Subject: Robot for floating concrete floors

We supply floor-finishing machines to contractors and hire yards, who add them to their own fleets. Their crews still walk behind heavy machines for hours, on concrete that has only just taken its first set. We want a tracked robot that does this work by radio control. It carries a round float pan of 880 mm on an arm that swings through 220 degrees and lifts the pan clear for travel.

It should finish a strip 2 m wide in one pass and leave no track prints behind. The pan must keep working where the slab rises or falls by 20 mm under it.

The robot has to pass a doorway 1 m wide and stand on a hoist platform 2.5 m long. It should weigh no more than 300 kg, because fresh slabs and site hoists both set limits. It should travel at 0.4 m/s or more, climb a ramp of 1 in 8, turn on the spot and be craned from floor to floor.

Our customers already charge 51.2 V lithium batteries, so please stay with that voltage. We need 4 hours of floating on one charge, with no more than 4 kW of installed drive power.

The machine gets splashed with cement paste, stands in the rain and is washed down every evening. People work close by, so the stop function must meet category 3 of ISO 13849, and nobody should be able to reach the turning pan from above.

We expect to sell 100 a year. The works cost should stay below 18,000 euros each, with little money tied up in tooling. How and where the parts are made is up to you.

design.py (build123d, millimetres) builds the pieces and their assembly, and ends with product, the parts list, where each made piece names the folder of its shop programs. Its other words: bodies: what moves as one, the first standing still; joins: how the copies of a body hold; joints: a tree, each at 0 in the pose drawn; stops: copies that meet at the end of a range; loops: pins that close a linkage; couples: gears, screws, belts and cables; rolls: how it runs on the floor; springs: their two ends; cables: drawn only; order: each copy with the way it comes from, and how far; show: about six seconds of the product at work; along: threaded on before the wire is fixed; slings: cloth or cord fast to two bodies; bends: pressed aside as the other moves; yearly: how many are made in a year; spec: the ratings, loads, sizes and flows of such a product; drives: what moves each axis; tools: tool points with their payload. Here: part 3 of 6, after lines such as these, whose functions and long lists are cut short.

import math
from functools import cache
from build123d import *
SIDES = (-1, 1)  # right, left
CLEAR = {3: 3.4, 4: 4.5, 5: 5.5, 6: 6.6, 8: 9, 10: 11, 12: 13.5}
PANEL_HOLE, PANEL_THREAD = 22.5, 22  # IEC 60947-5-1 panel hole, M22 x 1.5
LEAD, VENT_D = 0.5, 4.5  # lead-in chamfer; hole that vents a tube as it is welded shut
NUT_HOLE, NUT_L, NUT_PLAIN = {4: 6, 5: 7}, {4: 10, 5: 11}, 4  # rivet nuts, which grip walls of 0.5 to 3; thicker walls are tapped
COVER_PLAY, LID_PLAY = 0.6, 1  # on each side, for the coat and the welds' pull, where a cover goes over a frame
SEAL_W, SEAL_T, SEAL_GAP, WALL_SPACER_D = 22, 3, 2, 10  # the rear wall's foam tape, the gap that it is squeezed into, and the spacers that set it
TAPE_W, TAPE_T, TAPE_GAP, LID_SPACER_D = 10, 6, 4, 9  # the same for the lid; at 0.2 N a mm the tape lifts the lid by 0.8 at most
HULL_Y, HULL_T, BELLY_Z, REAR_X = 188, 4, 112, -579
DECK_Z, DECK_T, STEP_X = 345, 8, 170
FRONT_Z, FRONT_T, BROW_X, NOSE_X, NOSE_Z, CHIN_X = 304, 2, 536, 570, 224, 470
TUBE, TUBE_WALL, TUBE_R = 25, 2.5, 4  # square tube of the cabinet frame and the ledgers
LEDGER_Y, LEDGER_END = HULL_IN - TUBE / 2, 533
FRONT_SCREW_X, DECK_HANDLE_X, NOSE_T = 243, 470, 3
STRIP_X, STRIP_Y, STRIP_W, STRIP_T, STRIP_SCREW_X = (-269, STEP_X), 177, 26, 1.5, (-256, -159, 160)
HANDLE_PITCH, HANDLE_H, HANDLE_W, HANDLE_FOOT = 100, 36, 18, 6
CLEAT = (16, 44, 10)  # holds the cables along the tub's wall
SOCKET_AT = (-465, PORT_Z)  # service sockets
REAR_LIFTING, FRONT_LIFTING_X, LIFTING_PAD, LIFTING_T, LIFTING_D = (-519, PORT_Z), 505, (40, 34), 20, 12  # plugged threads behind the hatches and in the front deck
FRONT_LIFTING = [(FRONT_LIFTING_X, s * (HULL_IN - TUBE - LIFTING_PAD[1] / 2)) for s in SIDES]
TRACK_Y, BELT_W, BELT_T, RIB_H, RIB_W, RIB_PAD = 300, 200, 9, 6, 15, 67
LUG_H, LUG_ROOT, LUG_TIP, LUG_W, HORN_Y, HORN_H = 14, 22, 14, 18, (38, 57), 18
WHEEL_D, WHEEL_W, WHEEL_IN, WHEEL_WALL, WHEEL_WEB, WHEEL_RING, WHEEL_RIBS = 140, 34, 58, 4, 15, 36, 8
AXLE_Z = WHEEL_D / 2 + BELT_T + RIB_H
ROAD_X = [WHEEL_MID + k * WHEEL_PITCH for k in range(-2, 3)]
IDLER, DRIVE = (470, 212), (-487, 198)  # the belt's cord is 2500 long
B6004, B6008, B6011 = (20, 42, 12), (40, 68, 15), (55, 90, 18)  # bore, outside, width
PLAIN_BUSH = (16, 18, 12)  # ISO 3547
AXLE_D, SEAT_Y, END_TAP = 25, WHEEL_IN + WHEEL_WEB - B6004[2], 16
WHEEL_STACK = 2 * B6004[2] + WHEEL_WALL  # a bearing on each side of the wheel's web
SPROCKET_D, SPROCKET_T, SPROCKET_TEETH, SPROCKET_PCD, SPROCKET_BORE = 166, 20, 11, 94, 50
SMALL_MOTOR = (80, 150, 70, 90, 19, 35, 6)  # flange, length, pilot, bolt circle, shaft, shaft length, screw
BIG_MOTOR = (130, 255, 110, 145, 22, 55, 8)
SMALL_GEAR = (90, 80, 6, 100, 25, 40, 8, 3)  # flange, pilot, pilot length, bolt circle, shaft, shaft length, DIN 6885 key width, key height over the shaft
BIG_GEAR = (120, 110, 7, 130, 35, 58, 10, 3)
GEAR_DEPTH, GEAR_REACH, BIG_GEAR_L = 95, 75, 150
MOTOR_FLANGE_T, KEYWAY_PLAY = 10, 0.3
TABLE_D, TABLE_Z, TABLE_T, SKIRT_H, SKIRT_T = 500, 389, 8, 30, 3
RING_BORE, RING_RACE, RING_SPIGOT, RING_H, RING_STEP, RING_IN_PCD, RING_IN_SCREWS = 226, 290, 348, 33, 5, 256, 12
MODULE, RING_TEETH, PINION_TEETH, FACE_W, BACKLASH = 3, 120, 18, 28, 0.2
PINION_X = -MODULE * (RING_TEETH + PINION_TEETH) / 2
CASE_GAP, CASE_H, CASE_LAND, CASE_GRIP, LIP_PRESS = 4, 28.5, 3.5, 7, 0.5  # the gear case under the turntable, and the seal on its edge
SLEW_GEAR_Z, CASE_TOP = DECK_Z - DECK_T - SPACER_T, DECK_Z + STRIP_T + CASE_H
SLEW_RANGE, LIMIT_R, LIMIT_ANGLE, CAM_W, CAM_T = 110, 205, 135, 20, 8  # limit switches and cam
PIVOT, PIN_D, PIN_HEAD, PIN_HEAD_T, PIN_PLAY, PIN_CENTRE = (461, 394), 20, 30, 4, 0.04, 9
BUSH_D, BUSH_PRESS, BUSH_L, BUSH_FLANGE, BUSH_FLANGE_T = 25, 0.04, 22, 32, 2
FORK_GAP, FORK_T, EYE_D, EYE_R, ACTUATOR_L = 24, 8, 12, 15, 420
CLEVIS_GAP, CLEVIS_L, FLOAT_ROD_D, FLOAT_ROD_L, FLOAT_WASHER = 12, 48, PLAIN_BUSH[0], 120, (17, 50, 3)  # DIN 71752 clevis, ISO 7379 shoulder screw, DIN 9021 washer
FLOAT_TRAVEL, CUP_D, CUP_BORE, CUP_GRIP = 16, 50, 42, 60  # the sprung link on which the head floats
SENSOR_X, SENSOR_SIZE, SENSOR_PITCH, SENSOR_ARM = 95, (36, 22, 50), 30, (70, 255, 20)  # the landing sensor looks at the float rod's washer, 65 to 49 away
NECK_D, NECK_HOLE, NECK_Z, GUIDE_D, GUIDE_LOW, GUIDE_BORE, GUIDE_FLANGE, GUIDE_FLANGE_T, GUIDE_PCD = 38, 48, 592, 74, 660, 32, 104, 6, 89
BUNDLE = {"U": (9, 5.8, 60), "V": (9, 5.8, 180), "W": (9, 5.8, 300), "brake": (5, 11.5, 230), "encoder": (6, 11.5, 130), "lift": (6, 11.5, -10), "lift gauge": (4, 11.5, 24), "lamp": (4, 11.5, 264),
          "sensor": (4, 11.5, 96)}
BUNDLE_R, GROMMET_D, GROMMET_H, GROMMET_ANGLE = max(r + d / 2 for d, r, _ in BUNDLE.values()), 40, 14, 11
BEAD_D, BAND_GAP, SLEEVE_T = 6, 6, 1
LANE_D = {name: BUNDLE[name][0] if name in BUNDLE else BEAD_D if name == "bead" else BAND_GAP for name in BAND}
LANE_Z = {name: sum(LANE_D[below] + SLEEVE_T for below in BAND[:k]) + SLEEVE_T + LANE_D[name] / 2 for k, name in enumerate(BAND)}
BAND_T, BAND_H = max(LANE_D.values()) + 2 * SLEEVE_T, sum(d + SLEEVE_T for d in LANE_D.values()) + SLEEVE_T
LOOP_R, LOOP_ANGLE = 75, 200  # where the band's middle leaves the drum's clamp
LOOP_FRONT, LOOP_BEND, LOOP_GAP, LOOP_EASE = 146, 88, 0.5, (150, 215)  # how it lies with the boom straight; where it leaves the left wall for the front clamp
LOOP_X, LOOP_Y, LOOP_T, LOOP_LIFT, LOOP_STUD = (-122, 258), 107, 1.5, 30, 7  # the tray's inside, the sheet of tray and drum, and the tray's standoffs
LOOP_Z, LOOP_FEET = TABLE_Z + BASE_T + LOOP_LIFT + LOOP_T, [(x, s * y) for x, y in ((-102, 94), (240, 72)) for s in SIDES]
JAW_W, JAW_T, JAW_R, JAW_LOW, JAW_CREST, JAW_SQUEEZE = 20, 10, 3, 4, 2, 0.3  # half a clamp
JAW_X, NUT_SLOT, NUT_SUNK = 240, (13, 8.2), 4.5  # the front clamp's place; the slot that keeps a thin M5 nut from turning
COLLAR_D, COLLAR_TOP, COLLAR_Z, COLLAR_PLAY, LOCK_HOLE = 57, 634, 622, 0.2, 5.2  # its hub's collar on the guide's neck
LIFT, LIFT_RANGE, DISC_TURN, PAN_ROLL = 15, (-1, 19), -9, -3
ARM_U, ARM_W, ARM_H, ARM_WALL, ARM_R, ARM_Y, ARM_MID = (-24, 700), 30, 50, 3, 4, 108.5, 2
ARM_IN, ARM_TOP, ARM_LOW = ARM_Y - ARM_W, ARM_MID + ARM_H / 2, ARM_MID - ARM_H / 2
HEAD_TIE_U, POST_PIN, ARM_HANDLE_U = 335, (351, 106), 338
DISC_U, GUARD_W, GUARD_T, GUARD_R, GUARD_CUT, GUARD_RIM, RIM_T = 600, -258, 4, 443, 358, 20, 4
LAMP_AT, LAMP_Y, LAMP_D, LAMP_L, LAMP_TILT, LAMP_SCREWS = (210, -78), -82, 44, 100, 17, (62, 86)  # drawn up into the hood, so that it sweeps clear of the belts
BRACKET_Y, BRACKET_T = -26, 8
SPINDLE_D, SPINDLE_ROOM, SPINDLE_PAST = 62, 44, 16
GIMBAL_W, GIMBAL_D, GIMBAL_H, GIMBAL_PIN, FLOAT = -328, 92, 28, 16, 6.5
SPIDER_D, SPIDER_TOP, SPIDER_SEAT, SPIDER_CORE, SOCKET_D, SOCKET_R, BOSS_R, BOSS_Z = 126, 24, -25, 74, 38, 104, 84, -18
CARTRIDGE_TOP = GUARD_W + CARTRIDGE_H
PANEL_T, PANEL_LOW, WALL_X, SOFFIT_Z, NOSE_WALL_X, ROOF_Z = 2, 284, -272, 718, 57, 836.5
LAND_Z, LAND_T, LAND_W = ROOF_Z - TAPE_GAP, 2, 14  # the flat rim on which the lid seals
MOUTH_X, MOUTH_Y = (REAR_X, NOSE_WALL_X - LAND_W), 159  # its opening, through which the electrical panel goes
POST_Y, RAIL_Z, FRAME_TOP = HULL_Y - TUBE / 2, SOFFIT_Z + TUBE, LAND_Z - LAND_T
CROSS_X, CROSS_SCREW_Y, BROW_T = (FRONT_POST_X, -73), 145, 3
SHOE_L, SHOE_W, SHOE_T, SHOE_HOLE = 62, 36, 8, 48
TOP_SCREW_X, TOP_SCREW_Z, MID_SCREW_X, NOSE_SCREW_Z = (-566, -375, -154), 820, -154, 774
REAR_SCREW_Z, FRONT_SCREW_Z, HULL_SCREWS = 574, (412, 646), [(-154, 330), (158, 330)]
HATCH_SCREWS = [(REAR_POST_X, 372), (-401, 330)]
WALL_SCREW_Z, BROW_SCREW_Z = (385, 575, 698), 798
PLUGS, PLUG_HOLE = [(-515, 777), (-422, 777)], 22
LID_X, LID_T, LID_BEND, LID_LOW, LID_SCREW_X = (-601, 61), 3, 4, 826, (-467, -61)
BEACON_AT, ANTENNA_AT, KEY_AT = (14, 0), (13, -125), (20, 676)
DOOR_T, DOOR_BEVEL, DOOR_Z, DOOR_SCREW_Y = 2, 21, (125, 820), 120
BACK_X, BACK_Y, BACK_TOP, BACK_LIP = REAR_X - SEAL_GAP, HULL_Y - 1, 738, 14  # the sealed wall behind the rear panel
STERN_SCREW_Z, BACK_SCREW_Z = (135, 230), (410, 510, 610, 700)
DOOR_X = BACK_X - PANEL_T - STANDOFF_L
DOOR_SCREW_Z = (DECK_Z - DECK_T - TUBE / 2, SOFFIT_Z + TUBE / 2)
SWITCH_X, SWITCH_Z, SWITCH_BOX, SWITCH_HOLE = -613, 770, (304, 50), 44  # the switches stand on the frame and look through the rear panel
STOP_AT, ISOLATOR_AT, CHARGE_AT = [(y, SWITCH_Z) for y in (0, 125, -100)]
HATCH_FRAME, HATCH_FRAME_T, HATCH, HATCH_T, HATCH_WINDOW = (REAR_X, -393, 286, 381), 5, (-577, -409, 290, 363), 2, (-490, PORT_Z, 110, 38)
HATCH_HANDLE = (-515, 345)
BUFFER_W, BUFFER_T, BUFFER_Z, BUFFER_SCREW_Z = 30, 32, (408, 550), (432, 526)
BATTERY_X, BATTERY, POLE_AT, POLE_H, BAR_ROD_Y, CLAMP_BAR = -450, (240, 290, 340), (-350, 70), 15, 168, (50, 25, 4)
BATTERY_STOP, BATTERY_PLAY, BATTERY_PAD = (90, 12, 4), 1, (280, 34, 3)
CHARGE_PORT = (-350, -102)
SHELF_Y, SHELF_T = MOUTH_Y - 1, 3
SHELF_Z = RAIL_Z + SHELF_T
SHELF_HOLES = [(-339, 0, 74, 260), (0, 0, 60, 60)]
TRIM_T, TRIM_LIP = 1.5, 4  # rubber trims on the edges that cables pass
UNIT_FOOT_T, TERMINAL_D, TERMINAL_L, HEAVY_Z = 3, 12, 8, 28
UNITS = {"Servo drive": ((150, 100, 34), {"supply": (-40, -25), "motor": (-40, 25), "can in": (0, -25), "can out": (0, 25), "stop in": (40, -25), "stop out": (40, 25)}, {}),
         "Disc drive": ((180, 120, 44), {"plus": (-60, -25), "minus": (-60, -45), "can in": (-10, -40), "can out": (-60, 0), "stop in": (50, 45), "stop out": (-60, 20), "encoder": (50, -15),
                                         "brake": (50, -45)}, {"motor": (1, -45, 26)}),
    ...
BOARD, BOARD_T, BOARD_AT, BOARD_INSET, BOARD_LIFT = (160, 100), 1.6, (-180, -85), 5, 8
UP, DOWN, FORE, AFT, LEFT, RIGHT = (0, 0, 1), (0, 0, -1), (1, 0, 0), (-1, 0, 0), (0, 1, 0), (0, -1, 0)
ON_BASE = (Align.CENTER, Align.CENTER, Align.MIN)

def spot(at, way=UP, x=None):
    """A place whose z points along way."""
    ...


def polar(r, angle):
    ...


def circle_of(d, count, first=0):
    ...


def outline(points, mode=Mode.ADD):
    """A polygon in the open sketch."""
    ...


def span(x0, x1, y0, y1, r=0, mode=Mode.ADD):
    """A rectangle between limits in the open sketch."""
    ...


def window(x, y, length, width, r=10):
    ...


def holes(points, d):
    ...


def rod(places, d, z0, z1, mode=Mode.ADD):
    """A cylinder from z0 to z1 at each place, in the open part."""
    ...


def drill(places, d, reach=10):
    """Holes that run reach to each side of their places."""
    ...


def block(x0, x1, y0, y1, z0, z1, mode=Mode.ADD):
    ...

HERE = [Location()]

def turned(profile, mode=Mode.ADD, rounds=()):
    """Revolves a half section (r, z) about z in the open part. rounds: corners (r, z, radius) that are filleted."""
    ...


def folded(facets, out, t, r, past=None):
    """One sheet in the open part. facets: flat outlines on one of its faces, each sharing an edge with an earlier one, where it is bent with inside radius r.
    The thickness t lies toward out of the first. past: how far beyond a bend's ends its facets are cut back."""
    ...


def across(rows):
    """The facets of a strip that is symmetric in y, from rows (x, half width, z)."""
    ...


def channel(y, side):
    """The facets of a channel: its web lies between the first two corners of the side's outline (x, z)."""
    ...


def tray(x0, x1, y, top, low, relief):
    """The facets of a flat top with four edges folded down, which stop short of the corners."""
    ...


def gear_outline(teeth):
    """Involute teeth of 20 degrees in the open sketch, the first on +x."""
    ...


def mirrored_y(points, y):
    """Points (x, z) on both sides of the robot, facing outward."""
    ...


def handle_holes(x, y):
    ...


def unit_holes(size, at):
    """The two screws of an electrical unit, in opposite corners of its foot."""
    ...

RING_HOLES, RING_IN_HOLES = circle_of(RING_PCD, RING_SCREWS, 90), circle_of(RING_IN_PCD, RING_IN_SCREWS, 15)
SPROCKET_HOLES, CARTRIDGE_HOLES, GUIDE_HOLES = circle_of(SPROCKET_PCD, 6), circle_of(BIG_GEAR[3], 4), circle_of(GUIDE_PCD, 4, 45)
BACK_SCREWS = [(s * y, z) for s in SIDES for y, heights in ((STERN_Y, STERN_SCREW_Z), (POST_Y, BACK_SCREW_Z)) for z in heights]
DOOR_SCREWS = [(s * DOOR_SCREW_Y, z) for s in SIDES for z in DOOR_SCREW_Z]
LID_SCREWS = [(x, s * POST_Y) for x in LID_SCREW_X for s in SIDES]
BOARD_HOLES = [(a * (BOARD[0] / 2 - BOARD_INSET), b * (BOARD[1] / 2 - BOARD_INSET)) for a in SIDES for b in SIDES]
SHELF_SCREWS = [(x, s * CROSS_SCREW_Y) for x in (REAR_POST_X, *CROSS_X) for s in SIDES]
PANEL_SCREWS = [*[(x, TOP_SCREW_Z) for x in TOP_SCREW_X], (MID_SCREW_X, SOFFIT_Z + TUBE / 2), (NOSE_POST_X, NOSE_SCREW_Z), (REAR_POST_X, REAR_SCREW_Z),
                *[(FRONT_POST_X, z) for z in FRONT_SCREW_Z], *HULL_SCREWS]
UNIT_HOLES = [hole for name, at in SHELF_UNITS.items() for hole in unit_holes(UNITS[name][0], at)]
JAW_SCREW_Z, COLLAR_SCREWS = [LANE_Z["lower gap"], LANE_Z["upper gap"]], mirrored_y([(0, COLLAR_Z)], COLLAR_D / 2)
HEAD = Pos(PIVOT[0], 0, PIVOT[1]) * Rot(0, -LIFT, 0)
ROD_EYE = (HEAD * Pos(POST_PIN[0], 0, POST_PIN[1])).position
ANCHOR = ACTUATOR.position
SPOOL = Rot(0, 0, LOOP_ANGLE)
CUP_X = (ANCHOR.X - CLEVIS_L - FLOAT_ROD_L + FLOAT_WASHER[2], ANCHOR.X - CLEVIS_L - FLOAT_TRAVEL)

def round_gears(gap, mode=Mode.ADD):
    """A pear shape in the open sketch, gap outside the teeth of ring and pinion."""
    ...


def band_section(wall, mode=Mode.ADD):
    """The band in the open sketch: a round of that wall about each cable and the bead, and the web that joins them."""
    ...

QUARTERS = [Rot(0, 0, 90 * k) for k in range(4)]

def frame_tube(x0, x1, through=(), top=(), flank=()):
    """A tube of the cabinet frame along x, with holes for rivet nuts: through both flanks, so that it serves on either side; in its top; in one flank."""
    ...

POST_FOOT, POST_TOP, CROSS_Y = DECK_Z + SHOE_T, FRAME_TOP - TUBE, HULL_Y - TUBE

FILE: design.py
@cache
def make_rear_post():
    return frame_tube(POST_FOOT, POST_TOP, [(REAR_SCREW_Z, 0), (HATCH_SCREWS[0][1], 0)], BACK_SCREW_Z)


@cache
def make_front_post():
    return frame_tube(POST_FOOT, SOFFIT_Z, [(z, 0) for z in FRONT_SCREW_Z], WALL_SCREW_Z + BUFFER_SCREW_Z)


@cache
def make_nose_post():
    return frame_tube(RAIL_Z, POST_TOP, [(NOSE_SCREW_Z, 0)], [BROW_SCREW_Z])


@cache
def make_top_rail():
    return frame_tube(REAR_X, NOSE_WALL_X, [(x, TOP_SCREW_Z - FRAME_TOP + TUBE / 2) for x in TOP_SCREW_X], LID_SCREW_X)


@cache
def make_mid_rail():
    return frame_tube(REAR_X + TUBE, NOSE_WALL_X, [(MID_SCREW_X, 0)])


@cache
def make_cross_tube():
    return frame_tube(-CROSS_Y, CROSS_Y, top=[s * CROSS_SCREW_Y for s in SIDES])


@cache
def make_rear_cross_tube():
    return frame_tube(-CROSS_Y, CROSS_Y, top=[s * CROSS_SCREW_Y for s in SIDES], flank=[s * DOOR_SCREW_Y for s in SIDES])


@cache
def make_brow_bar():
    """Joins the top rails' front ends, under the lid's rim; the front wall is bedded on it."""
    with BuildPart() as bar:
        with BuildSketch():
            span(-CROSS_Y, CROSS_Y, POST_TOP, FRAME_TOP)
        extrude(amount=BROW_T)
    return bar.part


@cache
def make_lid_rim():
    """One flat frame on rails, brow bar and switch plate; its seams are sealed. The lid's screws stand outside the tape."""
    with BuildPart() as rim:
        with BuildSketch():
            span(MOUTH_X[0] - LAND_W, MOUTH_X[1] + LAND_W, -HULL_Y, HULL_Y)
            span(*MOUTH_X, -MOUTH_Y, MOUTH_Y, 5, Mode.SUBTRACT)
            holes(LID_SCREWS, LID_SPACER_D + 2 * LID_PLAY)
        extrude(amount=LAND_T)
    return rim.part


@cache
def make_post_shoe():
    with BuildPart() as shoe:
        with BuildSketch():
            span(0, SHOE_L, -SHOE_W / 2, SHOE_W / 2, 2)
            holes([(SHOE_HOLE, 0)], CLEAR[8])
        extrude(amount=SHOE_T)
    return shoe.part


@cache
def make_side_panel():
    wall, soffit, nose, top = WALL_X + PANEL_T, SOFFIT_Z - PANEL_T, NOSE_WALL_X + PANEL_T, LAND_Z
    with BuildPart() as panel:
        with BuildSketch():
            outline([(REAR_X, PANEL_LOW), (STEP_X, PANEL_LOW), (STEP_X, DECK_Z), (wall, DECK_Z), (wall, soffit), (nose, soffit), (nose, top), (REAR_X, top)])
            holes(PANEL_SCREWS + HATCH_SCREWS, CLEAR[5])
            holes(handle_holes(*HATCH_HANDLE), CLEAR[6])  # room for the tips of the hatch's screws
            holes(PLUGS, PLUG_HOLE)
            window(*HATCH_WINDOW, 5)
        extrude(amount=PANEL_T)
    return panel.part


@cache
def make_front_wall():
    """The column's front, the underside of the overhang and its nose, in one sheet."""
    rows = [(WALL_X, DECK_Z + 1), (WALL_X, SOFFIT_Z), (NOSE_WALL_X, SOFFIT_Z), (NOSE_WALL_X, LAND_Z)]
    on_wall = lambda x, heights: [spot((x, s * POST_Y, z), FORE) for s in SIDES for z in heights]
    with BuildPart() as wall:
        folded(across([(x, HULL_Y, z) for x, z in rows]), FORE, PANEL_T, PANEL_T)
        for s in SIDES:  # the bend is cut away where the rails end
            block(NOSE_WALL_X - 4, NOSE_WALL_X + 4, s * POST_Y - TUBE / 2 - 1, s * POST_Y + TUBE / 2 + 1, SOFFIT_Z - 4, SOFFIT_Z + 4, Mode.SUBTRACT)
        drill(on_wall(WALL_X, WALL_SCREW_Z + BUFFER_SCREW_Z) + on_wall(NOSE_WALL_X, [BROW_SCREW_Z]), CLEAR[5], 4)
        drill([spot((WALL_X, *KEY_AT), FORE)], PANEL_HOLE)
        drill([Pos(0, 0, SOFFIT_Z)], GUIDE_D + 0.5)
        drill([Pos(*at, SOFFIT_Z) for at in GUIDE_HOLES], CLEAR[5])
    return wall.part


@cache
def make_lid():
    with BuildPart() as lid:
        folded(tray(*LID_X, HULL_Y + PANEL_T + LID_PLAY, ROOF_Z, LID_LOW, LID_BEND), UP, LID_T, LID_BEND)
        drill([Pos(*at, ROOF_Z) for at in LID_SCREWS], CLEAR[5], 4)
        drill([Pos(*at, ROOF_Z) for at in (BEACON_AT, ANTENNA_AT)], PANEL_HOLE, 4)
    return lid.part


@cache
def make_rear_wall():
    """Shuts hull and cabinet behind the rear panel, and comes off for the battery. Its foot is folded to a drip edge."""
    with BuildPart() as wall:
        folded(across([(BACK_X, BACK_Y, BACK_TOP), (BACK_X, BACK_Y, BELLY_Z - 2 * PANEL_T), (BACK_X - BACK_LIP, BACK_Y, BELLY_Z - 2 * PANEL_T)]), AFT, PANEL_T, PANEL_T)
        drill([spot((BACK_X, *at), AFT) for at in BACK_SCREWS + DOOR_SCREWS], CLEAR[5], 4)
    return wall.part


@cache
def make_switch_plate():
    """Shuts the frame above the rear wall."""
    with BuildPart() as plate:
        with BuildSketch():
            span(-BACK_Y, BACK_Y, BACK_TOP + 0.5, FRAME_TOP)
            window(0, SWITCH_Z, SWITCH_BOX[0] - 2, SWITCH_BOX[1] - 2, 3)
        extrude(amount=PANEL_T)
    return plate.part


@cache
def make_switch_box():
    """Stands on the switch plate, along z; its corners are welded shut."""
    depth = REAR_X - PANEL_T - SWITCH_X
    with BuildPart() as box:
        folded(tray(-SWITCH_BOX[0] / 2, SWITCH_BOX[0] / 2, SWITCH_BOX[1] / 2, depth, 0, PANEL_T), UP, PANEL_T, PANEL_T)
        drill([Pos(y, 0, depth) for y, _ in (STOP_AT, ISOLATOR_AT, CHARGE_AT)], PANEL_HOLE, 4)
    return box.part


@cache
def make_rear_panel():
    """A shallow tray with bevelled sides and top."""
    y, (low, top), knee = HULL_Y + PANEL_T - DOOR_T, DOOR_Z, DOOR_X + DOOR_BEVEL
    flat_y, flat_z = y - DOOR_BEVEL, top - DOOR_BEVEL
    facets = across([(DOOR_X, flat_y, low), (DOOR_X, flat_y, flat_z), (knee, y - 1, top)])
    for s in SIDES:
        facets.append([(DOOR_X, s * flat_y, low), (DOOR_X, s * flat_y, flat_z), (knee, s * y, top - 1), (knee, s * y, low)])
        facets.append([(knee, s * y, low), (knee, s * y, top - 1), (REAR_X - 1, s * y, top - 1), (REAR_X - 1, s * y, low)])
    with BuildPart() as panel:
        folded(facets, AFT, DOOR_T, DOOR_T)
        drill([spot((DOOR_X, *at), AFT) for at in DOOR_SCREWS], CLEAR[5], 4)
        drill([spot((DOOR_X, *at), AFT) for at in (STOP_AT, ISOLATOR_AT, CHARGE_AT)], SWITCH_HOLE, 4)
    return panel.part


@cache
def make_hatch_frame():
    with BuildPart() as frame:
        with BuildSketch():
            span(*HATCH_FRAME, 2)
            window(*HATCH_WINDOW, 5)
            holes(HATCH_SCREWS, CLEAR[5])
            holes(handle_holes(*HATCH_HANDLE), 5)
        extrude(amount=HATCH_FRAME_T)
    return frame.part


@cache
def make_hatch():
    with BuildPart() as hatch:
        with BuildSketch():
            span(*HATCH, 3)
            holes(handle_holes(*HATCH_HANDLE), CLEAR[5])
        extrude(amount=HATCH_T)
    return hatch.part


BUFFER_GRIP, BUFFER_POCKET = 13, 11


@cache
def make_buffer():
    """The boom's side meets it some 8 degrees past the limit switch. Along z; x points away from the wall."""
    with BuildPart() as buffer:
        with BuildSketch(Plane.XY.offset(BUFFER_Z[0])):
            span(0, BUFFER_T, -BUFFER_W / 2, BUFFER_W / 2, 3)
        extrude(amount=BUFFER_Z[1] - BUFFER_Z[0])
        with Locations(*[spot((BUFFER_T, 0, z), FORE) for z in BUFFER_SCREW_Z]):
            CounterBoreHole(CLEAR[5] / 2, BUFFER_POCKET / 2, BUFFER_T - BUFFER_GRIP)
    return buffer.part

GROMMET_Z = SOFFIT_Z + GUIDE_FLANGE_T - GROMMET_H
CABLE_GUIDE = [(GUIDE_BORE / 2, NECK_Z, 1), (NECK_D / 2, NECK_Z, 1), (NECK_D / 2, GUIDE_LOW), (GUIDE_D / 2, GUIDE_LOW, 8), (GUIDE_D / 2, SOFFIT_Z), (GUIDE_FLANGE / 2, SOFFIT_Z),
               (GUIDE_FLANGE / 2, SOFFIT_Z + GUIDE_FLANGE_T, LEAD), (GROMMET_D / 2, SOFFIT_Z + GUIDE_FLANGE_T, 1), (GROMMET_D / 2, GROMMET_Z), (GUIDE_BORE / 2, GROMMET_Z)]


@cache
def make_cable_guide():
    """Leads the head's cables down the slew axis into the boom, where its neck carries the loop's drum."""
    with BuildPart() as guide:
        turned(CABLE_GUIDE)
        rod([Pos(*at) for at in GUIDE_HOLES], CLEAR[5], SOFFIT_Z, SOFFIT_Z + GUIDE_FLANGE_T, Mode.SUBTRACT)
        drill([SPOOL * at for at in COLLAR_SCREWS], LOCK_HOLE, COLLAR_D / 4)
    return guide.part


@cache
def make_battery_bar():
    """A channel along x, open upward; it bears 9 kN on each rod."""
    end, (width, high, t) = BAR_ROD_Y + 13, CLAMP_BAR
    with BuildPart() as bar:
        folded(channel(width / 2 - t, [(-end, t), (end, t), (end, high), (-end, high)]), DOWN, t, t)
        drill([Pos(s * BAR_ROD_Y, 0) for s in SIDES], CLEAR[8])
    return bar.part


@cache
def make_electrical_panel():
    with BuildPart() as panel:
        with BuildSketch():
            span(MOUTH_X[0] + 1, MOUTH_X[1] - 1, -SHELF_Y, SHELF_Y, 5)
            for each in SHELF_HOLES:
                window(*each)
            holes(SHELF_SCREWS, CLEAR[5])
            holes(UNIT_HOLES, NUT_HOLE[4])
            holes([(BOARD_AT[0] + a, BOARD_AT[1] + b) for a, b in BOARD_HOLES], 3)
        extrude(amount=SHELF_T)
    return panel.part


@cache
def make_controller_board():
    with BuildPart() as board:
        with BuildSketch():
            Rectangle(*BOARD)
            holes(BOARD_HOLES, 3.2)
        extrude(amount=BOARD_T)
    return board.part


# ======== Standard parts ========

KEY_AF = {3: 2.5, 4: 3, 5: 4, 6: 5, 8: 6, 10: 8}


def hexagon(af, z0, z1, mode=Mode.ADD):
    with BuildSketch(Plane.XY.offset(z0)) as section:
        RegularPolygon(af / 2, 6, major_radius=False)
    extrude(section.sketch, z1 - z0, mode=mode)


def shank(d, length):
    return [(0, -length), (d / 2, -length, 0.5), (d / 2, 0)]


@cache
def cap_screw(d, length):
    head = {4: 7, 5: 8.5, 6: 10, 8: 13, 10: 16}[d]
    with BuildPart() as screw:
        turned([*shank(d, length), (head / 2, 0), (head / 2, d, d / 10), (0, d)])
        hexagon(KEY_AF[d], 0.45 * d, d, Mode.SUBTRACT)
    return screw.part


@cache
def button_screw(d, length):
    head, high = {3: (5.7, 1.65), 5: (9.5, 2.75), 6: (10.5, 3.3), 8: (14, 4.4), 10: (17.5, 5.5)}[d]
    with BuildPart() as screw:
        turned([*shank(d, length), (head / 2, 0), (head / 2, 0.15 * high), (0.45 * head, 0.4 * high), (0.2 * head, high), (0, high)])
        hexagon(0.6 * d, 0.35 * high, high, Mode.SUBTRACT)
    return screw.part


@cache
def rivet_nut(d):
    """Flush with z = 0. Its thin head, its knurl and the bulge that setting raises behind the wall aren't drawn"""
    with BuildPart() as part:
        turned([(d / 2 + 0.15, 0), (NUT_HOLE[d] / 2, 0), (NUT_HOLE[d] / 2, -NUT_L[d], 0.3), (d / 2, -NUT_L[d]), (d / 2, -NUT_PLAIN), (d / 2 + 0.15, -NUT_PLAIN)])
    return part.part


@cache
def hex_bolt(d, length):
    with BuildPart() as bolt:
        turned([*shank(d, length), (0, 0)])
        hexagon(1.6 * d, 0, 0.64 * d)
    return bolt.part


@cache
def stud(d, length, socket=0):
    with BuildPart() as part:
        turned([*shank(d, length), (0, 0)])
        if socket:
            hexagon(socket, -4, 0, Mode.SUBTRACT)
    return part.part


@cache
def nut(d, af, high, collar=0):
    with BuildPart() as part:
        hexagon(af, 0, high)
        rod(HERE, af - 1, 0, high + collar)
        drill(HERE, d, high + collar)
    return part.part


@cache
def ring(bore, outside, high, edge=()):
    with BuildPart() as part:
        turned([(bore / 2, 0, *edge), (outside / 2, 0, *edge), (outside / 2, high, *edge), (bore / 2, high, *edge)])
    return part.part


@cache
def shaft_seal(size):
    """Its closed back is on top, toward the dirt."""
    shaft, seat, high = size[0] / 2, size[1] / 2 + 0.04, size[2]
    with BuildPart() as seal:
        turned([(seat, 0, LEAD), (seat, high), (shaft + 0.5, high), (shaft - 0.3, 2), (shaft + 0.3, 1), (shaft + 1.5, 1), (shaft + 2, high - 1.5), (seat - 1.5, high - 1.5), (seat - 1.5, 0)])
    return seal.part


def plain_bush():
    return ring(PLAIN_BUSH[0] + 0.06, PLAIN_BUSH[1] + BUSH_PRESS, PLAIN_BUSH[2])


def race(size):
    return size[0] + round(0.32 * (size[1] - size[0]))


def inner_ring(size):
    return ring(size[0], race(size), size[2], (LEAD,))


def outer_ring(size):
    return ring(race(size) + 0.1, size[1], size[2], (LEAD,))


@cache
def dowel(d, length, pull=0):
    """pull: the depth of the M8 hole by which it is drawn out."""
    with BuildPart() as pin:
        turned([(0, 0), (d / 2, 0, 0.8), (d / 2, length, 0.8), (0, length)])
        if pull:
            rod(HERE, 8, length - pull, length, Mode.SUBTRACT)
    return pin.part


SHOULDER_L, CLEVIS_SCREW_L = FORK_GAP + 2 * FORK_T, 25
SHOULDERS = {12: (10, 16, 18, 9), 16: (12, 18, 24, 11)}  # ISO 7379: thread, its length, head, its height


@cache
def shoulder_screw(d, length):
    tail, reach, head, high = SHOULDERS[d]
    with BuildPart() as screw:
        turned([(0, -length - reach), (tail / 2, -length - reach, 0.5), (tail / 2, -length), (d / 2 - 0.02, -length), (d / 2 - 0.02, 0), (head / 2, 0), (head / 2, high, 1), (0, high)])
        hexagon(d / 2, high - 5, high, Mode.SUBTRACT)
    return screw.part


def clevis():
    """The pin is the origin; the threaded shank points to -x."""
    with BuildPart() as fork:
        block(-2.5 * CLEVIS_GAP, CLEVIS_GAP + 2, -CLEVIS_GAP, CLEVIS_GAP, -CLEVIS_GAP, CLEVIS_GAP)
        chamfer(edges().filter_by(Axis.Y).group_by(Axis.X)[-1], 5)
        rod([spot((0, 0, 0), AFT)], 20, 2.5 * CLEVIS_GAP, CLEVIS_L)
        block(-2 * CLEVIS_GAP, 2 * CLEVIS_GAP, -CLEVIS_GAP / 2, CLEVIS_GAP / 2, -CLEVIS_GAP, CLEVIS_GAP, Mode.SUBTRACT)
        rod([spot((0, 0, 0), AFT)], 11.99, 2 * CLEVIS_GAP, CLEVIS_L, Mode.SUBTRACT)
        drill([spot((0, 0, 0), LEFT)], EYE_D, CLEVIS_GAP)
    return fork.part


@cache
def standoff(d, af, length, tail, depth):
    with BuildPart() as part:
        hexagon(af, 0, length)
        rod(HERE, d, -tail, 0)
        rod(HERE, d, length - depth, length, Mode.SUBTRACT)
    return part.part


@cache
def flanged_bush():
    bore, outside = PIN_D / 2 + 0.02, (BUSH_D + BUSH_PRESS) / 2
    with BuildPart() as bush:
        turned([(bore, -BUSH_L), (outside, -BUSH_L, LEAD), (outside, 0), (BUSH_FLANGE / 2, 0), (BUSH_FLANGE / 2, BUSH_FLANGE_T), (bore, BUSH_FLANGE_T, LEAD)])
    return bush.part


@cache
def handle():
    foot, knee, crown = HANDLE_PITCH / 2 + 9, HANDLE_PITCH / 2 - 11, 21
    half = [(foot, 0), (foot, HANDLE_FOOT), (knee + 2, HANDLE_FOOT), (crown + 2, HANDLE_H), (0, HANDLE_H), (0, HANDLE_H - 7), (crown - 2, HANDLE_H - 7), (knee - 3, 0)]
    with BuildPart() as part:
        with BuildSketch(Plane.XZ):
            outline(half)
            mirror(about=Plane.YZ)
            fillet(vertices().filter_by(lambda v: v.Y > HANDLE_H / 2 and abs(v.X) > 1), 6)
        extrude(amount=HANDLE_W / 2, both=True)
        drill([Pos(*at) for at in handle_holes(0, 0)], CLEAR[5], HANDLE_FOOT)
    return part.part


# ======== Bought units ========

# The belt runs round these circles (middle, radius), from the sprocket down and forward.
BELT_WHEELS = [(DRIVE, SPROCKET_D / 2), ((ROAD_X[0], AXLE_Z), WHEEL_D / 2), ((ROAD_X[-1], AXLE_Z), WHEEL_D / 2), (IDLER, WHEEL_D / 2)]


def belt_path(out):
    """The belt's line, out from its running face, starting behind the sprocket."""
    wheels = [*BELT_WHEELS, BELT_WHEELS[0]]
    leave = [(math.degrees(math.atan2(b[1] - a[1], b[0] - a[0]) - math.acos((r - q) / math.dist(a, b))) - 180) % 360 + 180 for (a, r), (b, q) in zip(wheels, wheels[1:])]
    at = lambda k, angle: Vector(wheels[k][0]) + Vector(polar(wheels[k][1] + out, angle))
    edges = []
    for k, (a, b) in enumerate(zip([180, *leave], [*leave, 540])):
        edges.append(Edge.make_three_point_arc(at(k, a), at(k, (a + b) / 2), at(k, b)))
        edges += [Edge.make_line(at(k, b), at(k + 1, b))] if k < len(leave) else []
    return Wire(edges)


@cache
def make_belt():
    """Corded rubber track, z across it: ribs outside, drive lugs and two rows of guide horns inside."""
    cord = belt_path(BELT_T / 2)
    lugs = round(cord.length / (math.pi * (SPROCKET_D + BELT_T) / SPROCKET_TEETH))
    stations = lambda count, first: [Plane(cord @ ((k + first) / count), x_dir=cord % ((k + first) / count), z_dir=UP).location for k in range(count)]
    with BuildPart() as rib:
        with BuildSketch(Plane.YZ):
            span(-BELT_T / 2 - RIB_H + 2.5, 0, -BELT_W / 2, BELT_W / 2)
            for s in SIDES:
                span(-BELT_T / 2 - RIB_H, 0, *sorted((s * BELT_W / 2, s * (BELT_W / 2 - RIB_PAD))))
        extrude(amount=RIB_W / 2, both=True)
    with BuildPart() as teeth:
        for (z0, z1), high in (((-LUG_W / 2, LUG_W / 2), LUG_H), (HORN_Y, HORN_H), ((-HORN_Y[1], -HORN_Y[0]), HORN_H)):
            with BuildSketch(Plane.XY.offset(z0)):
                outline([(-LUG_ROOT / 2, BELT_T / 2 - 1), (LUG_ROOT / 2, BELT_T / 2 - 1), (LUG_TIP / 2, BELT_T / 2 + high), (-LUG_TIP / 2, BELT_T / 2 + high)])
            extrude(amount=z1 - z0)
    with BuildPart() as belt:
        with BuildSketch():
            add(Face(belt_path(BELT_T), [belt_path(0)]))
        extrude(amount=BELT_W / 2, both=True)
        add([at * rib.part for at in stations(2 * lugs, 0.5)] + [at * teeth.part for at in stations(lugs, 0)])
    return belt.part


def motor_holes(size):
    return circle_of(size[3], 4, 45)


def motor_sockets(size):
    """How far behind the flange each socket stands, on +x, and its diameter."""
    return [(size[1] - 30, 24)] if size is SMALL_MOTOR else [(95, 40), (165, 24)]


SOCKET_H = 20


@cache
def motor_case(size):
    """The shaft points to +z from the flange's face."""
    flange, length, pilot, _, shaft, _, screw = size
    with BuildPart() as case:
        with BuildSketch():
            RectangleRounded(flange, flange, 6)
            holes(motor_holes(size), CLEAR[screw])
        extrude(amount=-MOTOR_FLANGE_T)
        with BuildSketch(Plane.XY.offset(-MOTOR_FLANGE_T)):
            RegularPolygon(flange / 2 - 1, 8, major_radius=False, rotation=22.5)
        extrude(amount=MOTOR_FLANGE_T + 15 - length)
        turned([(0, -length), (flange / 2 - 6, -length, 3), (flange / 2 - 6, 15 - length), (0, 15 - length)])  # encoder cap
        rod(HERE, pilot, 0, 3)
        for z, d in motor_sockets(size):
            rod([spot((0, 0, -z), FORE)], d, 0, flange / 2 + SOCKET_H)
        rod(HERE, shaft + 0.1, 20 - length, 3, Mode.SUBTRACT)
        rod(HERE, 0.55 * flange + 1, -0.6 * length - 0.1, -19.9, Mode.SUBTRACT)
    return case.part


@cache
def motor_rotor(size):
    with BuildPart() as rotor:
        rod(HERE, size[4], 21 - size[1], size[5])
        rod(HERE, 0.55 * size[0], -0.6 * size[1], -20)
        block(0, size[4] / 2 + 2.5, -3, 3, 8, size[5] - 2)  # its key
    return rotor.part


def input_hub(motor, end, play=0.0):
    """The reducer's keyed hub and sun shaft, measured from the motor's face."""
    return [(0, 7 - play), (motor[4] / 2 + 6 + play, 7 - play), (motor[4] / 2 + 6 + play, motor[5] + 10 + play), (10 + play, motor[5] + 10 + play), (10 + play, end + play), (0, end + play)]


def output_shaft(gear, inner, play=0.0):
    """The reducer's planet carrier and output journal, measured from its flange."""
    journal, carrier = gear[4] / 2 + 5 + play, gear[0] / 2 - 14 + play
    return [(0, -inner - play), (journal, -inner - play), (journal, -48 - play), (carrier, -48 - play), (carrier, -30 + play), (journal, -30 + play), (journal, gear[2] + 1), (0, gear[2] + 1)]


SMALL_SUN, SMALL_INNER, BIG_SUN = GEAR_REACH + 10, GEAR_DEPTH - 11, 80
BIG_INNER = BIG_GEAR_L - BIG_SUN - 1
SMALL_MOUNT, BIG_MOUNT = spot((GEAR_REACH, 0, -GEAR_DEPTH), AFT), Pos(0, 0, -BIG_GEAR_L)
GEAR_FLANGE_T, MOUNT_DEPTH = 14, 16


@cache
def reducer_input(motor, end):
    with BuildPart() as hub:
        turned(input_hub(motor, end))
        rod(HERE, motor[4], 0, motor[5] + 1, Mode.SUBTRACT)
        block(0, motor[4] / 2 + 2.8, -3, 3, 0, motor[5] + 1, Mode.SUBTRACT)
    return hub.part


def shaft_end(gear):
    return gear[2] + 1 + gear[5]


@cache
def reducer_output(gear, inner):
    end = shaft_end(gear)
    with BuildPart() as shaft:
        turned(output_shaft(gear, inner))
        turned([(0, gear[2]), (gear[4] / 2 - 0.01, gear[2]), (gear[4] / 2 - 0.01, end, 1), (0, end)])
        block(0, gear[4] / 2 + gear[7], -gear[6] / 2 + 0.01, gear[6] / 2 - 0.01, gear[2] + 5, end - 4)  # its key
        rod(HERE, 10, end - 24, end, Mode.SUBTRACT)
    return shaft.part


def reducer_ends(gear, inner, motor, sun, mount):
    """Flange, pilot, motor seat and the room for both shafts, in the open part."""
    with BuildSketch() as flange:
        RectangleRounded(gear[0], gear[0], 6)
        holes(circle_of(gear[3], 4, 45), 8)
    extrude(flange.sketch, -GEAR_FLANGE_T)
    rod(HERE, gear[1], 0, gear[2])
    rod(HERE, gear[1] - 26, gear[2] - 1, gear[2], Mode.SUBTRACT)
    turned(output_shaft(gear, inner, 0.05), Mode.SUBTRACT)
    with BuildPart() as room:
        turned(input_hub(motor, sun, 0.05))
        rod(HERE, motor[2] + 0.04, 0, 4)
        rod(HERE, motor[4] + 7, 0, 8)
        rod([Pos(*at) for at in motor_holes(motor)], motor[6], 0, MOUNT_DEPTH)
    add(mount * room.part, mode=Mode.SUBTRACT)


@cache
def small_reducer():
    """Right-angle planetary reducer: the output points to +z, the motor lies along +x."""
    half, seat = SMALL_GEAR[0] / 2, SMALL_MOTOR[0] / 2
    with BuildPart() as housing:
        block(-half, half, -half, half, -GEAR_DEPTH - half, -GEAR_DEPTH + half)
        chamfer(edges(), 4)
        rod(HERE, 2 * half - 2, -GEAR_DEPTH + half, -GEAR_FLANGE_T)
        block(half, GEAR_REACH, -seat, seat, -GEAR_DEPTH - seat, -GEAR_DEPTH + seat)
        reducer_ends(SMALL_GEAR, SMALL_INNER, SMALL_MOTOR, SMALL_SUN, SMALL_MOUNT)
    return housing.part


def big_reducer():
    seat = BIG_MOTOR[0] / 2
    with BuildPart() as housing:
        block(-seat, seat, -seat, seat, -BIG_GEAR_L, 25 - BIG_GEAR_L)
        fillet(edges().filter_by(Axis.Z), 6)
        rod(HERE, BIG_GEAR[0] - 4, 25 - BIG_GEAR_L, -GEAR_FLANGE_T)
        reducer_ends(BIG_GEAR, BIG_INNER, BIG_MOTOR, BIG_SUN, BIG_MOUNT)
    return housing.part


RING_GRIP, RING_TAP = 22, 20


def raceway(play):
    """The line between the slewing ring's two rings, with the vee of its crossed rollers."""
    r, mid = RING_RACE / 2 + play, (RING_H + RING_STEP) / 2
    return [(r, mid - 6), (r + 6, mid), (r, mid + 6)]


def slewing_inner():
    with BuildPart() as inner:
        turned([(RING_BORE / 2, 0, 1), (RING_RACE / 2, 0, 0.2), *raceway(0), (RING_RACE / 2, RING_H), (RING_BORE / 2, RING_H, 1)])
        with Locations(*[(x, y, RING_H) for x, y in RING_IN_HOLES]):
            CounterBoreHole(CLEAR[8] / 2, 7.5, RING_H - RING_GRIP)
    return inner.part


def slewing_outer():
    top = RING_H + RING_STEP
    with BuildPart() as outer:
        with BuildSketch(Plane.XY.offset(RING_STEP)):
            gear_outline(RING_TEETH)
        extrude(amount=FACE_W)
        rod(HERE, RING_SPIGOT, RING_STEP + FACE_W, top)
        turned([(0, 0), (RING_RACE / 2 + 0.1, 0), *raceway(0.1), (RING_RACE / 2 + 0.1, top), (0, top)], Mode.SUBTRACT)
        rod([Pos(*at) for at in RING_HOLES], 8, top - RING_TAP, top, Mode.SUBTRACT)
    return outer.part


PISTON, ROD_D, STROKE = (130, 150), 28, (-5, 65)
ALONG_X = [spot((0, 0, 0), FORE)]
ACTUATOR_PLUG = (47, 36, -40)


def actuator_eye(x, toward, width):
    with BuildSketch(Plane.XZ) as eye:
        with Locations((x, 0)):
            Circle(EYE_R - 1)
        span(*sorted((x, x + toward * 26)), -9, 9)
        holes([(x, 0)], EYE_D + 0.05)
    extrude(eye.sketch, width / 2, both=True)


def actuator_case():
    """The rear eye is the origin; the motor lies under the tube."""
    with BuildPart() as case:
        with BuildSketch(Plane.YZ.offset(22)):
            span(-36, 36, -95, 30, 28)
        extrude(amount=50)
        rod(ALONG_X, 44, 72, ACTUATOR_L - 75)
        rod([spot((0, 0, -60), FORE)], 60, 72, 215)
        actuator_eye(0, 1, CLEVIS_GAP - 0.4)
        rod(ALONG_X, ROD_D + 8.2, PISTON[0] + STROKE[0], PISTON[1] + STROKE[1], Mode.SUBTRACT)
        rod(ALONG_X, ROD_D + 0.1, PISTON[1], ACTUATOR_L, Mode.SUBTRACT)
    return case.part


def actuator_rod():
    with BuildPart() as ram:
        rod(ALONG_X, ROD_D + 8, *PISTON)
        rod(ALONG_X, ROD_D, PISTON[1], ACTUATOR_L - 24)
        actuator_eye(ACTUATOR_L, -1, FORK_GAP - 1)
    return ram.part


def battery():
    length, width, high = BATTERY
    with BuildPart() as pack:
        Box(length, width, high, align=ON_BASE)
        fillet(edges().filter_by(Axis.Z), 8)
        rod([Pos(POLE_AT[0] - BATTERY_X, s * POLE_AT[1]) for s in SIDES], 22, high, high + POLE_H)
        rod([Pos(CHARGE_PORT[0] - BATTERY_X, CHARGE_PORT[1])], 20, high, high + POLE_H)
    return pack.part


def battery_pad():
    with BuildPart() as pad:
        Box(*BATTERY_PAD, align=ON_BASE)
    return pad.part


@cache
def unit(name):
    """A drive, switch or box of the electrics: a foot with two holes, a case and its terminals."""
    (length, width, high), on_top, on_ends = UNITS[name]
    with BuildPart() as part:
        Box(length - 22, width, high, align=ON_BASE)
        fillet(edges().filter_by(Axis.Z), 3)
        block(-length / 2, length / 2, -width / 2, width / 2, 0, UNIT_FOOT_T)
        drill([Pos(*at) for at in unit_holes((length, width), (0, 0))], CLEAR[4])
        for x, y in on_top.values():
            rod([Pos(x, y)], TERMINAL_D, high, high + TERMINAL_L)
        for side, y, *plug_d in on_ends.values():
            rod([spot((0, y, HEAVY_Z), (side, 0, 0))], max([TERMINAL_D + 4, *plug_d]), 0, length / 2)
    return part.part


STEM_L = 22


@cache
def panel_part(head, tail=0):
    """Something that a nut holds in a panel hole: its head's profile on z = 0, its threaded stem and its terminals behind."""
    with BuildPart() as part:
        turned([(0, 0), *head])
        rod(HERE, PANEL_THREAD, -STEM_L, 0)
        if tail:
            rod(HERE, PANEL_THREAD - 2, -STEM_L - tail, -STEM_L)
    return part.part


SOCKET_HEAD = ((15, 0), (15, 5, 1), (0, 5))
STOP_HEAD = ((15, 0), (15, 10), (10, 10), (10, 16), (20, 16, 1), (20, 25, 4), (0, 27))
BEACON_H, LENS_H = 30, 20
BEACON_HEAD = ((24, 0), (24, BEACON_H, 2), (0, BEACON_H))
ANTENNA_HEAD = ((21, 0), (21, 16, 2), (12, 18), (11, 26, 3), (0, 27))
ISOLATOR_L, ISOLATOR_POLE = 44, 11


def beacon_lens():
    with BuildPart() as lens:
        Cylinder(21, LENS_H, align=ON_BASE)
        fillet(edges().group_by(Axis.Z)[-1], 10)
    return lens.part


def key_switch():
    """With its key, from which a tag hangs; x points down."""
    with BuildPart() as switch:
        add(panel_part(((14, 0), (14, 4, 1), (0, 4))))
        block(-8, 10, -1.2, 1.2, 4, 22)
        with BuildSketch(Plane.XZ):
            span(8, 30, 16, 19)
            with Locations((44, 18)):
                SlotOverall(38, 15, rotation=-35)
        extrude(amount=3, both=True)
    return switch.part


def isolator():
    """Its body lies behind the panel; stem and key point to +z."""
    with BuildPart() as switch:
        rod(HERE, 46, -ISOLATOR_L + TERMINAL_L, 0)
        rod([Pos(s * ISOLATOR_POLE, 0) for s in SIDES], TERMINAL_D + 4, -ISOLATOR_L, 0)
        rod(HERE, PANEL_THREAD, 0, 14)
        block(-10, 10, -3, 3, 14, 36)
    return switch.part


@cache
def blanking_plug():
    seat = PLUG_HOLE / 2
    with BuildPart() as plug:
        turned([(0, -6), (seat - 1, -6), (seat + 0.7, -PANEL_T - 0.8), (seat + 0.7, -PANEL_T), (seat, -PANEL_T), (seat, 0), (14, 0), (14, 4, 2), (0, 5)])
    return plug.part


def edge_trim(x, y, length, width, t):
    """A rubber U round the edge of a window in sheet t thick, whose underside is z = 0."""
    with BuildPart() as trim:
        for grow, z0, z1 in ((TRIM_LIP, -TRIM_T, 0), (0, 0, t), (TRIM_LIP, t, t + TRIM_T)):
            with BuildSketch(Plane.XY.offset(z0)):
                span(x - length / 2 - grow, x + length / 2 + grow, y - width / 2 - grow, y + width / 2 + grow, 10 + grow)
                window(x, y, length - 2 * TRIM_T, width - 2 * TRIM_T, 10 - TRIM_T)
            extrude(amount=z1 - z0)
    return trim.part


def gear_seal():
    """A rubber U on the gear wall's edge, which is z = 0. Its lip wipes the turntable, and is drawn as high as it is free."""
    with BuildPart() as seal:
        for grow, z0, z1, mode in ((TRIM_T, -CASE_GRIP, TRIM_T, Mode.ADD), (0, -CASE_GRIP, 0, Mode.SUBTRACT), (0, TRIM_T, TABLE_Z - TABLE_T - CASE_TOP + LIP_PRESS, Mode.ADD)):
            with BuildSketch(Plane.XY.offset(z0)):
                round_gears(CASE_GAP + STRIP_T + grow)
                round_gears(CASE_GAP - grow, Mode.SUBTRACT)
            extrude(amount=z1 - z0, mode=mode)
    return seal.part


def lid_seal():
    """Drawn as thick as it is free, down from the lid."""
    with BuildPart() as seal:
        with BuildSketch(Plane.XY.offset(ROOF_Z)):
            for out, mode in ((1 + TAPE_W, Mode.ADD), (1, Mode.SUBTRACT)):
                span(MOUTH_X[0] - out, MOUTH_X[1] + out, -MOUTH_Y - out, MOUTH_Y + out, mode=mode)
        extrude(amount=-TAPE_T)
    return seal.part


def wall_seal():
    """Round the rear wall and across it at the deck; drawn as thick as it is free."""
    with BuildPart() as seal:
        with BuildSketch(Plane.YZ.offset(BACK_X)):
            span(-BACK_Y, BACK_Y, BELLY_Z, BACK_TOP)
            for z0, z1 in ((BELLY_Z + SEAL_W, DOOR_SCREW_Z[0] - SEAL_W / 2), (DOOR_SCREW_Z[0] + SEAL_W / 2, BACK_TOP - SEAL_W)):
                span(SEAL_W - BACK_Y, BACK_Y - SEAL_W, z0, z1, mode=Mode.SUBTRACT)
            holes(BACK_SCREWS + DOOR_SCREWS, WALL_SPACER_D)
        extrude(amount=SEAL_T)
    return seal.part


def cable_grommet():
    """Grips and seals the head's cables at the top of the guide."""
    with BuildPart() as grommet:
        with BuildSketch():
            Circle(GROMMET_D / 2 + 0.3)
            for d, r, angle in BUNDLE.values():
                holes([polar(r, angle)], d)
        extrude(amount=GROMMET_H)
    return grommet.part


@cache
def band_path():
    """The band's middle in plan: from the drum's clamp clockwise round the tray's front to the rear clamp, and from there, at rest, along the left wall to the front clamp."""
    back, wall, jaw = LOOP_X[0] + JAW_T, LOOP_Y - LOOP_GAP - BAND_T / 2, LOOP_Y - JAW_T
    left, way = wall - BAND_T - LOOP_GAP, Vector(polar(1, LOOP_ANGLE - 90))
    start = Vector(polar(LOOP_R, LOOP_ANGLE)) - way * JAW_W
    with BuildLine() as path:
        FilletPolyline(start, start + way * (left - start.Y) / way.Y, (0, left), radius=LOOP_R)
        FilletPolyline((0, left), (LOOP_FRONT, left), (LOOP_FRONT, -wall), (back, -wall), (back, wall), *zip(LOOP_EASE, (wall, jaw)), (JAW_X + JAW_W / 2, jaw), radius=LOOP_BEND)
    return path.wire()


def loop_sleeve():
    """Stitched shut between the cables, so that all bend about their own middles. It stands on its bead, which takes the wear."""
    start = band_path() @ 0
    with BuildPart() as sleeve:
        with BuildSketch(Plane(start, x_dir=polar(1, LOOP_ANGLE), z_dir=band_path() % 0)):
            band_section(SLEEVE_T)
            for name in BUNDLE:
                holes([(0, LANE_Z[name])], LANE_D[name])
        sweep(path=band_path())
        drill([raised(-LOOP_Z) * at * spot((0, 0, z), FORE) for at in LOOP_CLAMPS for z in JAW_SCREW_Z], CLEAR[5], JAW_T / 2)
    return sleeve.part


@cache
def cable_cleat():
    with BuildPart() as cleat:
        Box(*CLEAT, align=ON_BASE)
        fillet(edges().filter_by(Axis.Z), 3)
        drill(HERE, 5, CLEAT[2])
    return cleat.part


def gimbal_boot():
    """Its wide collar grips the spider and its neck the spindle. Each hoop has a radius, a height, and its share of the spindle's lean."""
    collar, neck, wall = SPIDER_D / 2 - 2.4, SPINDLE_D / 2 - 0.3, 2
    inside = [(collar, SPIDER_TOP - 12, 0), (collar, SPIDER_TOP + 1, 0), (49, SPIDER_TOP + 9, 0.5), (neck, SPIDER_TOP + 11, 1), (neck, SPIDER_TOP + 20, 1)]
    outside = [(r + out * wall, z + up * wall, lean) for (r, z, lean), (out, up) in zip(inside, ((1, 0), (1, 0.5), (0.3, 1), (1, 1), (1, 0)))]
    with BuildPart() as boot:
        for hoops, mode in ((outside, Mode.ADD), (inside, Mode.SUBTRACT)):
            for r, z, lean in hoops:
                with BuildSketch(Rot(-lean * PAN_ROLL, 0, 0) * Rot(0, -lean * FLOAT, 0) * Pos(0, 0, z)):
                    Circle(r)
            loft(ruled=True, mode=mode)
    return boot.part


@cache
def grease_nipple():
    with BuildPart() as nipple:
        turned([*shank(6, 5.5), (3, 3), (2.2, 5), (3.25, 7.5), (2, 10), (0, 10)])
        hexagon(7, 0, 3)
    return nipple.part


LIMIT_L, LIMIT_GAP = 55, 2


def work_lamp():
    """Along z, its dome toward -z; a pad on +x takes two screws."""
    reach = BRACKET_Y - LAMP_Y
    with BuildPart() as lamp:
        Cylinder(LAMP_D / 2, LAMP_L, align=ON_BASE)
        fillet(edges().group_by(Axis.Z)[0], 12)
        block(0, reach, -8, 8, LAMP_SCREWS[0] - 8, LAMP_SCREWS[1] + 8)
        rod([spot((reach, 0, z), AFT) for z in LAMP_SCREWS], 5, 0, 12, Mode.SUBTRACT)
    return lamp.part


def landing_sensor():
    """Its screwed face lies on z = 0; it looks along -y."""
    length, thick, high = SENSOR_SIZE
    with BuildPart() as sensor:
        Box(length, high, thick, align=ON_BASE)
        fillet(edges().filter_by(Axis.Z), 3)
        rod([Pos(0, s * SENSOR_PITCH / 2) for s in SIDES], 5, 0, 12, Mode.SUBTRACT)
    return sensor.part


# ======== Where the copies stand ========

def upright(y, t):
    """An upright plate's place on the right and on the left; y is its inner face."""
    return [spot((0, -y, 0), RIGHT), spot((0, y + t, 0), RIGHT)]


def on(places, *more):
    return [place * step for place in places for step in more]


def raised(z):
    return Pos(0, 0, z)


def lying(points, z, way=UP):
    return [spot((x, y, z), way) for x, y in points]


def standing(x, top=FORE, y=POST_Y):
    """The posts' places: the tube's x points up."""
    return [spot((x, s * y, 0), top, UP) for s in SIDES]


def crosswise(x, z):
    return spot((x, 0, z), UP, LEFT)


TRACKS = [Pos(0, s * TRACK_Y, 0) for s in SIDES]
AXLES = [(x, s * TRACK_Y, z) for s in SIDES for x, z in [*[(x, AXLE_Z) for x in ROAD_X], IDLER]]
WHEELS = [spot((x, y + half * WHEEL_IN, z), (0, half, 0)) for x, y, z in AXLES for half in SIDES]
FINAL = mirrored_y([DRIVE], HULL_Y)
SLEW_GEAR = Pos(PINION_X, 0, SLEW_GEAR_Z)
PINION_AT = SLEW_GEAR * Rot(0, 0, 180 / PINION_TEETH)
REDUCERS = [*on(FINAL, raised(-HULL_T)), SLEW_GEAR]
MOTORS = [spot((at * SMALL_MOUNT).position, AFT, UP) for at in REDUCERS]
DISC_GEAR = HEAD * spot((DISC_U, 0, CARTRIDGE_TOP), DOWN)
DISC_MOTOR = DISC_GEAR * BIG_MOUNT * Rot(0, 0, 180)
SPINDLE_AT = DISC_GEAR * Rot(0, 0, -DISC_TURN)
GIMBAL = HEAD * Pos(DISC_U, 0, GIMBAL_W) * Rot(0, 0, DISC_TURN)
SPIDER = GIMBAL * Rot(0, FLOAT, 0) * Rot(PAN_ROLL, 0, 0)
SPOKES = on([SPIDER], *QUARTERS)
GUARD = HEAD * Pos(DISC_U, 0, GUARD_W)
CUP = spot((CUP_X[0], 0, ANCHOR.Z), FORE)
# The clamps on the drum, the tray's rear wall and its left wall; x points away from what carries them
LOOP_CLAMPS = [SPOOL * Pos(LOOP_R, JAW_W / 2, LOOP_Z), Pos(LOOP_X[0] + JAW_T, 0, LOOP_Z), Pos(JAW_X, LOOP_Y - JAW_T, LOOP_Z) * Rot(0, 0, -90)]

HANDLES = [*[Pos(DECK_HANDLE_X, s * LEDGER_Y, FRONT_Z + FRONT_T) for s in SIDES], *mirrored_y([HATCH_HANDLE], HULL_Y + PANEL_T + HATCH_FRAME_T + HATCH_T),
           *[HEAD * Pos(ARM_HANDLE_U, s * (ARM_Y - ARM_W / 2), ARM_TOP) for s in SIDES]]
HANDLE_SCREWS = on(HANDLES, *lying(handle_holes(0, 0), HANDLE_FOOT))
LID_TOP, DOOR_OUT, WALL_OUT, BATTERY_TOP = ROOF_Z + LID_T, DOOR_X - DOOR_T, WALL_X + PANEL_T, DECK_Z + BATTERY[2]
BEACON, ANTENNA = lying([BEACON_AT, ANTENNA_AT], LID_TOP)
STOP, CHARGE_SOCKET = (spot((SWITCH_X - PANEL_T, *at), AFT) for at in (STOP_AT, CHARGE_AT))
ISOLATOR, KEY = spot((SWITCH_X, *ISOLATOR_AT), AFT), spot((WALL_OUT, *KEY_AT), FORE, DOWN)
SOCKETS = mirrored_y([SOCKET_AT], HULL_Y)
LIFTING_POINTS = mirrored_y([REAR_LIFTING], HULL_Y) + lying(FRONT_LIFTING, FRONT_Z + FRONT_T)
BEHIND = lambda t: raised(-t) * Rot(180, 0, 0)
LAMP = HEAD * spot((LAMP_AT[0], LAMP_Y, LAMP_AT[1]), (polar(1, LAMP_TILT)[0], 0, polar(1, LAMP_TILT)[1]), LEFT)
SENSOR_BRACKET = spot((0, CUP_D / 2 + FORK_T, ANCHOR.Z), LEFT)
SENSOR = SENSOR_BRACKET * Pos(SENSOR_X, 0) * BEHIND(0) * Rot(0, 0, 90)
LIMIT_TOP = TABLE_Z - TABLE_T - CAM_T - LIMIT_GAP
BOARD_Z = SHELF_Z + BOARD_LIFT
CLEVIS_PIN, EYE_PIN = spot((ANCHOR.X, -CLEVIS_GAP, ANCHOR.Z), RIGHT), spot((ROD_EYE.X, -SHOULDER_L / 2, ROD_EYE.Z), RIGHT)
WHEEL_BEARINGS, AXLE_ENDS = on(WHEELS, raised(WHEEL_WEB - B6004[2]), raised(WHEEL_WEB + WHEEL_WALL)), on(WHEELS, raised(SEAT_Y - WHEEL_IN + WHEEL_STACK))
